**Kick-off: needle roller and cage assembly for a loose gear**

Our lorry gearbox customer needs a bearing between the main shaft and a helical gear that runs loose on it until selected. The product is a needle roller and cage assembly: a radial bearing without rings, running directly on the customer's hardened, ground shaft and gear bore. We expect to supply 50,000 a year.

These interfaces are fixed:
- Shaft journal 75 h5, with a 1 mm x 45° chamfer at its end.
- Gear bore 82 G6.
- Shoulders 36 H12 apart, rising 2.5 to 3.1 mm above the journal. The bearing's width follows ISO 3030: 36 mm less 0.2 to 0.8 mm.
- Oil arrives through a hole in the journal.

What it must do:
- Carry radial load in either direction of turning. Thrust is taken elsewhere, but the helical teeth also try to tilt the gear.
- Reach a static radial rating of at least 110 kN (ISO 76). With the gear selected, the bearing stands still under full load.
- Reach a dynamic radial rating of at least 45 kN (ISO 281).
- Run with the gear turning at up to 3,000 rpm relative to the shaft.
- Work in gearbox oil from -30 to +140 °C.
- Weigh no more than 150 g.

The customer's fitter slides the bearing onto the shaft by hand, then slides the gear over it. It must arrive as one unit and lose nothing when it is handled in any position, with neither shaft nor gear in place.

Materials, processes and suppliers are open. Please come back with a layout, the ratings worked out, and a plain list of what still has to be proved.

**Design reasoning**

**What the gearbox asks of a 3.5 mm gap**

The journal and bore leave (82 - 75) / 2 = 3.5 mm, so that is the roller diameter. There are three cases to design for:

- **Gear selected.** The bearing stands still under load. At 110 kN over 66 rollers, the worst roller takes about 5 x 110 / 66 = 8.3 kN.
- **Gear loose.** With the shaft still, the cage turns at 82 / (75 + 82) = 0.52 of gear speed, or 1,570 rpm at 3,000. Each roller spins 75 / 3.5 = 21.4 times per cage turn, so it rubs its pocket at about 33,600 rpm.
- **In the fitter's hand.** Nothing but the cage holds the rollers.

**Carrying the gear without letting it tilt**

1. *Two rows of short rollers.* One row in the same width could have rollers about 30.5 mm long and a higher static rating. But they would be 8.7 diameters long, easily skewed, and loaded at their ends when the gear tilts. Two rows of 13.5 mm rollers are 3.9 diameters long and stand 17 mm apart between centres.

2. *One cage for both rows.* Two cages with 2.4 mm end rings would put 4.8 mm of steel between the rows. A shared centre ring needs 3.2 mm, and the fitter handles one piece.

3. *33 rollers a row.* The static rating is 44 x (1 - 3.5/78.5) x 66 x 12.7 x 3.5 = 123 kN, where 12.7 mm is the roller length less its corners. Thirty a row would just pass 110 kN. At 38, the bars between pockets would be 2.9 mm wide, less than the 3.2 mm strip they are punched from. At 33 they are at least 3.86 mm.

4. *Rollers in 100Cr6, through-hardened to 62 HRC.* The radius falls 0.01 mm over the last 2 mm at each end, which eases edge stress. The corners are R0.4, so they clear the R0.3 pocket corners.

**Keeping 66 rollers in an open ring**

5. *Steel cage.* Moulded glass-filled polyamide is common, but 140 °C is above its usual continuous limit. I choose 16MnCr5 with a thin case of about 0.1 mm: hard where rollers rub, tough inside the 0.7 mm lands. Oiled manganese phosphate helps running-in.

6. *Bars with an M section.* A plain 2.9 mm wall does not work. Its bars have parallel sides, so each pocket narrows toward the bore. Guiding the roller at 3.62 mm on the pitch circle would leave 3.88 mm at the outside, and the roller would fall out. So each bar has three lands:
   - The two outer lands lie outside the pitch circle, with a nominal gap of 3.42 mm. They stop the roller going outward.
   - The middle land lies inside it, with a nominal gap of 3.37 mm. It stops the roller dropping into the bore.
   - The slopes between them cross the pitch circle and guide the roller with 0.05 mm a side.

7. *Lands 0.7 mm thick.* A roller can move 0.23 mm outward before it meets a lip, and the cage meets the shaft after 0.2 mm, so at nominal sizes no roller is pinched. Lands of 0.8 mm would bring the outer lip 0.1 mm closer and cut that float to 0.13 mm.

8. *Cage 81.2 mm outside and 75.4 mm inside.* It stands 0.4 mm inside the rollers' outer circle. Even resting on the shaft, it clears the gear by 0.2 mm. The end faces are 2.5 mm deep between chamfers. Where the cage stands furthest off the shaft, the lowest shoulder still covers 2.5 - 0.6 = 1.9 mm of them.

9. *Width 35.6 mm.* The permitted band is 35.2 to 35.8 mm. Aiming below the top leaves room for growth in hardening and for the phosphate.

**Making 3.3 million pockets and rollers a year**

- **Cage.** Milling pockets in a seamless ring means 66 indexed cuts per cage. Instead, all pockets are punched in flat 3.2 mm strip, which is cut to length, rolled round and butt welded.
  - The seam runs through the middle of a pocket in each row. It crosses only the three rings, about 8 mm of weld, and leaves every bar whole.
  - The M section is turned afterwards. The outer groove comes first, while the bars are solid; the inner grooves follow at a light feed.
  - The groove floors have R0.4 corners for the tool and for strength.
  - The cage is then tumbled, carbonitrided and phosphated.
- **Punching.** The bars are only 1.2 strip thicknesses wide and the lips need smooth flanks, so this calls for fine blanking.
- **Rollers.** Wire is cropped, squared in a header, hardened, ground centreless, profiled and superfinished. A plain cylinder suits every step. Rollers are sorted into 0.002 mm groups so that they share the load.
- **Bought in.** Strip, wire, coating chemicals and preserving oil. There are no bought components.

**Snapping the rollers in**

1. Wash the finished cage; check its width, roundness and pocket gaps.
2. Take 66 rollers from one diameter group.
3. Hold the cage upright on an indexing fixture.
4. Press each roller outward from the bore. It spreads the middle lands, near mid-span where the bars give most, by about 0.07 mm each. I estimate 130 N, still to be tested.
5. Fill the second row in the same way.
6. Check for empty pockets, and spin the bearing between a plug and a ring gauge.
7. Demagnetise, oil and pack.

**Check against the brief**

| Target | Verdict |
|---|---|
| Journal 75 h5, bore 82 G6 | Met: 3.5 mm rollers, 0 to 0.01 mm under size, leave 0.012 to 0.067 mm of running clearance with shaft and gear equally warm |
| Width to ISO 3030, shoulders 36 H12 | Met as drawn: 35.6 mm, within 35.2 to 35.8 mm; the estimated 35.57 to 35.69 mm after hardening and coating still has to be measured |
| Oil from the journal | To be tested: it runs along the grooves and out through the pockets |
| Either direction of turning | Met: the pockets are symmetrical |
| Resistance to tilting | To be tested: two rows, 17 mm between centres |
| Static rating 110 kN | Met: 123 kN |
| Dynamic rating 45 kN | Met: 1.1 x 72.3 x 25.4^(7/9) x 33^(3/4) x 3.5^(29/27) = 52 kN |
| 3,000 rpm | To be tested |
| -30 to +140 °C | To be tested; the rollers are tempered at 170 °C |
| 150 g | Met: 67 g of rollers + 66 g of cage = 133 g |
| Slides on by hand | To be tested: the top roller hangs 0.2 + 0.39 = 0.59 mm low, an estimated 0.8 mm at worst, against a 1 mm chamfer. The bottom roller hangs 0.2 + 0.23 = 0.43 mm outside its running circle, so the gear bore needs a lead-in too, which the brief does not give and we must ask the customer for |
| Loses no roller | To be tested: both nominal gaps are smaller than the roller |
| 50,000 a year | To be tested on the production line |

**Weak spots that stay open**

- The retaining gaps depend on how the punched strip bends. They must be gauged on the first cages, above all in the pockets at the seam.
- Snapping in stresses the bars' root corners highly, at an estimated 1,300 MPa or more in a small area. That is likely above the core's yield strength, so it must be worked out against core and case before release. If it is too high, the R0.4 corners must grow or the 3.37 mm gap must open. Cracks there must be looked for.
- The lands are thin to turn, at 0.7 mm.
- At the tight end of the tolerances the outward float falls to an estimated 0.12 mm. The rollers then centre the cage before it reaches the shaft. To prevent that, the cage's 0.2 mm radial play must be cut below the float.
- The cage bore is not ground after hardening. It has 0.4 mm of diametral play, and the rings stand only 0.2 mm back from the rollers' inner circle.
- The weld needs tempering and the ring needs sizing. Both steps still have to be set up.

design.py (build123d, millimetres) builds the pieces and their assembly, and ends with product, the parts list, where each made piece names the folder of its shop programs. Its other words: bodies: what moves as one, the first standing still; joints: a tree, each at 0 in the pose drawn; order: each copy with the way it comes from, and how far; show: about six seconds of the product at work; stands: false if it is held, hung or bolted down; spins: how it spins; part_of: the larger machine; yearly: how many are made in a year; spec: the ratings, loads, sizes and flows of such a product.

FILE: design.py
"""Double-row needle roller and cage assembly for a loose gear of a lorry gearbox.

Calculated ratings: 123 kN static (ISO 76), 52 kN dynamic (ISO 281). The load goes from the gear's
bore straight through the rollers to the shaft; the cage only spaces them and keeps them in.
"""
import math

from build123d import *


# Raceways, which belong to the gearbox
SHAFT_D = 75  # journal 75 h5
GEAR_BORE = 82  # bore 82 G6
PITCH_R = (SHAFT_D + GEAR_BORE) / 4

# Rollers, ISO 3096 grade 2: all in one cage are of one gauge, 0.002 wide, between 0 and 0.01 under size
ROLLER_D = (GEAR_BORE - SHAFT_D) / 2
ROLLER_L = 13.5
ROLLER_CORNER = 0.4
END_RELIEF = 0.01  # fall of the radius toward each end, against edge stress
RELIEF_L = 2
PER_ROW = 33
FIRST_ANGLE = -90  # the first pockets face -y

# Cage: punched strip, rolled round and butt welded; two M sections between three solid rings
CAGE_W = 35.6  # ISO 3030: 36 less 0.2 to 0.8, for shoulders 36 H12 apart
OUTER_R = GEAR_BORE / 2 - 0.4  # the rollers stand proud of it
INNER_R = SHAFT_D / 2 + 0.2  # the shaft guides the cage
CENTRE_RING = 3.2
RIM_CHAMFER = 0.2
DIP_MOUTH = 6.4  # outer groove, across the middle of each row
PAD_W = 5.2  # middle land of a bar, between the inner grooves
SLOPE = 30  # flanks of the grooves, from the radial
WALL = 0.7  # of the bars' lands
PAD_R = INNER_R + 0.4  # the middle lands stand back from the rings, close under the rollers' axes
DIP_R = PAD_R + WALL  # floor of the outer groove
RECESS_R = OUTER_R - WALL  # floor of the inner grooves
ROOT = 0.4  # radius in the grooves' corners

# Pockets: long stepped windows, punched in the flat. Only the rings bend: each bar keeps its parallel sides,
# so that a pocket narrows toward the bore by the angle from one bar to the next
POCKET_L = ROLLER_L + 0.3  # end play
RECESS_L = POCKET_L + 0.2  # over both inner grooves, whose walls stand back from the pockets' ends
GUIDE_GAP = ROLLER_D + 0.12  # between the slopes, which guide the roller on the pitch circle
LIP_GAP = ROLLER_D - 0.08  # between the outer lands' inner edges, +-0.03: they keep the roller in
PAD_GAP = ROLLER_D - 0.13  # the same for the middle lands, which also limit its drop into the bore
RAMP = 0.5  # from a guide face to a land
POCKET_CORNER = 0.3

LEAN = math.tan(math.radians(SLOPE))
SPLAY = math.tan(math.pi / PER_ROW)
DIP_FLOOR = DIP_MOUTH - 2 * (OUTER_R - DIP_R) * LEAN
PAD_ROOT = PAD_W + 2 * (RECESS_R - PAD_R) * LEAN
ROW_Z = (CENTRE_RING + POCKET_L) / 2
ROWS = (-ROW_Z, ROW_Z)


def window(r):
    """The corners of a pocket at radius r, as (round the ring, along it)."""
    gaps = (PAD_GAP, PAD_R), (GUIDE_GAP, PITCH_R), (LIP_GAP, RECESS_R)
    pad, guide, land = (gap / 2 + (r - at) * SPLAY for gap, at in gaps)
    quarter = [(pad, DIP_FLOOR / 2 - RAMP), (guide, DIP_FLOOR / 2), (guide, PAD_ROOT / 2), (land, PAD_ROOT / 2 + RAMP),
               (land, POCKET_L / 2)]
    flank = [(u, -v) for u, v in reversed(quarter)] + quarter
    return flank + [(-u, -v) for u, v in flank]


def make_cage():
    with BuildPart() as pocket:
        for r in (INNER_R - 1, OUTER_R + 1):
            with BuildSketch(Plane.YZ.offset(r)) as outline:
                Polygon(*window(r), align=None)
                levels = outline.vertices().group_by(Axis.Y)
                fillet(levels[0] + levels[-1], POCKET_CORNER)
        loft(ruled=True)

    with BuildPart() as cage:
        with BuildSketch(Plane.XZ) as section:
            with Locations((INNER_R, 0)):
                Rectangle(OUTER_R - INNER_R, CAGE_W, align=(Align.MIN, Align.CENTER))
            chamfer(section.vertices(), RIM_CHAMFER)
            with Locations(*[(0, z) for z in ROWS]):
                # the bars dip in the middle of the row ...
                Polygon((OUTER_R, -DIP_MOUTH / 2), (OUTER_R, DIP_MOUTH / 2), (DIP_R, DIP_FLOOR / 2),
                        (DIP_R, -DIP_FLOOR / 2), align=None, mode=Mode.SUBTRACT)
                # ... and are recessed from the bore at both its ends
                for side in (-1, 1):
                    Polygon((INNER_R, 0), (PAD_R, 0), (PAD_R, side * PAD_W / 2), (RECESS_R, side * PAD_ROOT / 2),
                            (RECESS_R, side * RECESS_L / 2), (INNER_R, side * RECESS_L / 2),
                            align=None, mode=Mode.SUBTRACT)
            fillet(section.vertices().filter_by_position(Axis.X, DIP_R - ROOT, RECESS_R + ROOT), ROOT)
        revolve(axis=Axis.Z)
        with Locations(*[(0, 0, z) for z in ROWS]), PolarLocations(0, PER_ROW, FIRST_ANGLE):
            add(pocket.part, mode=Mode.SUBTRACT)
    return cage.part


def make_roller():
    r, end = ROLLER_D / 2, ROLLER_L / 2
    with BuildPart() as roller:
        with BuildSketch(Plane.XZ) as section:
            Polygon((0, -end), (r - END_RELIEF, -end), (r, RELIEF_L - end), (r, end - RELIEF_L), (r - END_RELIEF, end),
                    (0, end), align=None)
            fillet(section.vertices().group_by(Axis.X)[1], ROLLER_CORNER)
        revolve(axis=Axis.Z)
    return roller.part


PLACES = [Pos(Z=CAGE_W / 2 + z) * place for z in ROWS for place in PolarLocations(PITCH_R, PER_ROW, FIRST_ANGLE)]

if __name__ == "__main__":
    cage, roller = make_cage(), make_roller()
    assembly = Compound(children=[
        Location((0, 0, CAGE_W / 2)) * cage,  # Cage-1
        *[place * roller for place in PLACES],  # Roller
    ])

CENTRES = {n: place.position for n, place in enumerate(PLACES, 1)}
CAGE_TURN = 180
ROLLER_TURN = CAGE_TURN * SHAFT_D / ROLLER_D  # rolling on a shaft that stands still

product = {
    "name": "Double-row needle roller and cage assembly 75 x 82 x 36",
    "yearly": 50000,
    "part_of": "lorry gearbox",
    "stands": False,  # in use it is held between the main shaft and a loose gear
    "pieces": {
        # The cage's dark finish is oiled manganese phosphate
        "Cage": {"folder": "cage", "material": "case-hardening steel 16MnCr5", "finish": "blackened steel"},
        "Roller": {"folder": "roller", "material": "bearing steel 100Cr6", "finish": "steel"},
    },
    "bodies": {"cage": ["Cage-1"], **{f"roller {n}": [f"Roller-{n}"] for n in CENTRES}},
    # A roller has no pivot: it floats in its pocket, and the gearbox's raceways locate and turn it
    "joints": [{"name": f"roll {n}", "type": "hinge", "on": "cage", "moves": f"roller {n}", "at": at, "axis": [0, 0, 1]}
               for n, at in CENTRES.items()],
    "spins": {"axis": [0, 0, 1], "at": [0, 0, 0]},
    # The rollers snap into the finished cage from its bore: the middle lands spring aside and close behind them.
    "order": [{"put": ["Cage-1"]},
              *[{"put": [f"Roller-{n}"], "from": [-at.X / PITCH_R, -at.Y / PITCH_R, 0], "travel": 10}
                for n, at in CENTRES.items()]],
    "show": [{"move": {"spin": CAGE_TURN, **{f"roll {n}": ROLLER_TURN for n in CENTRES}}, "seconds": 6, "steady": True}],
    "spec": {"size": [GEAR_BORE, GEAR_BORE, CAGE_W], "grams": 133},
}
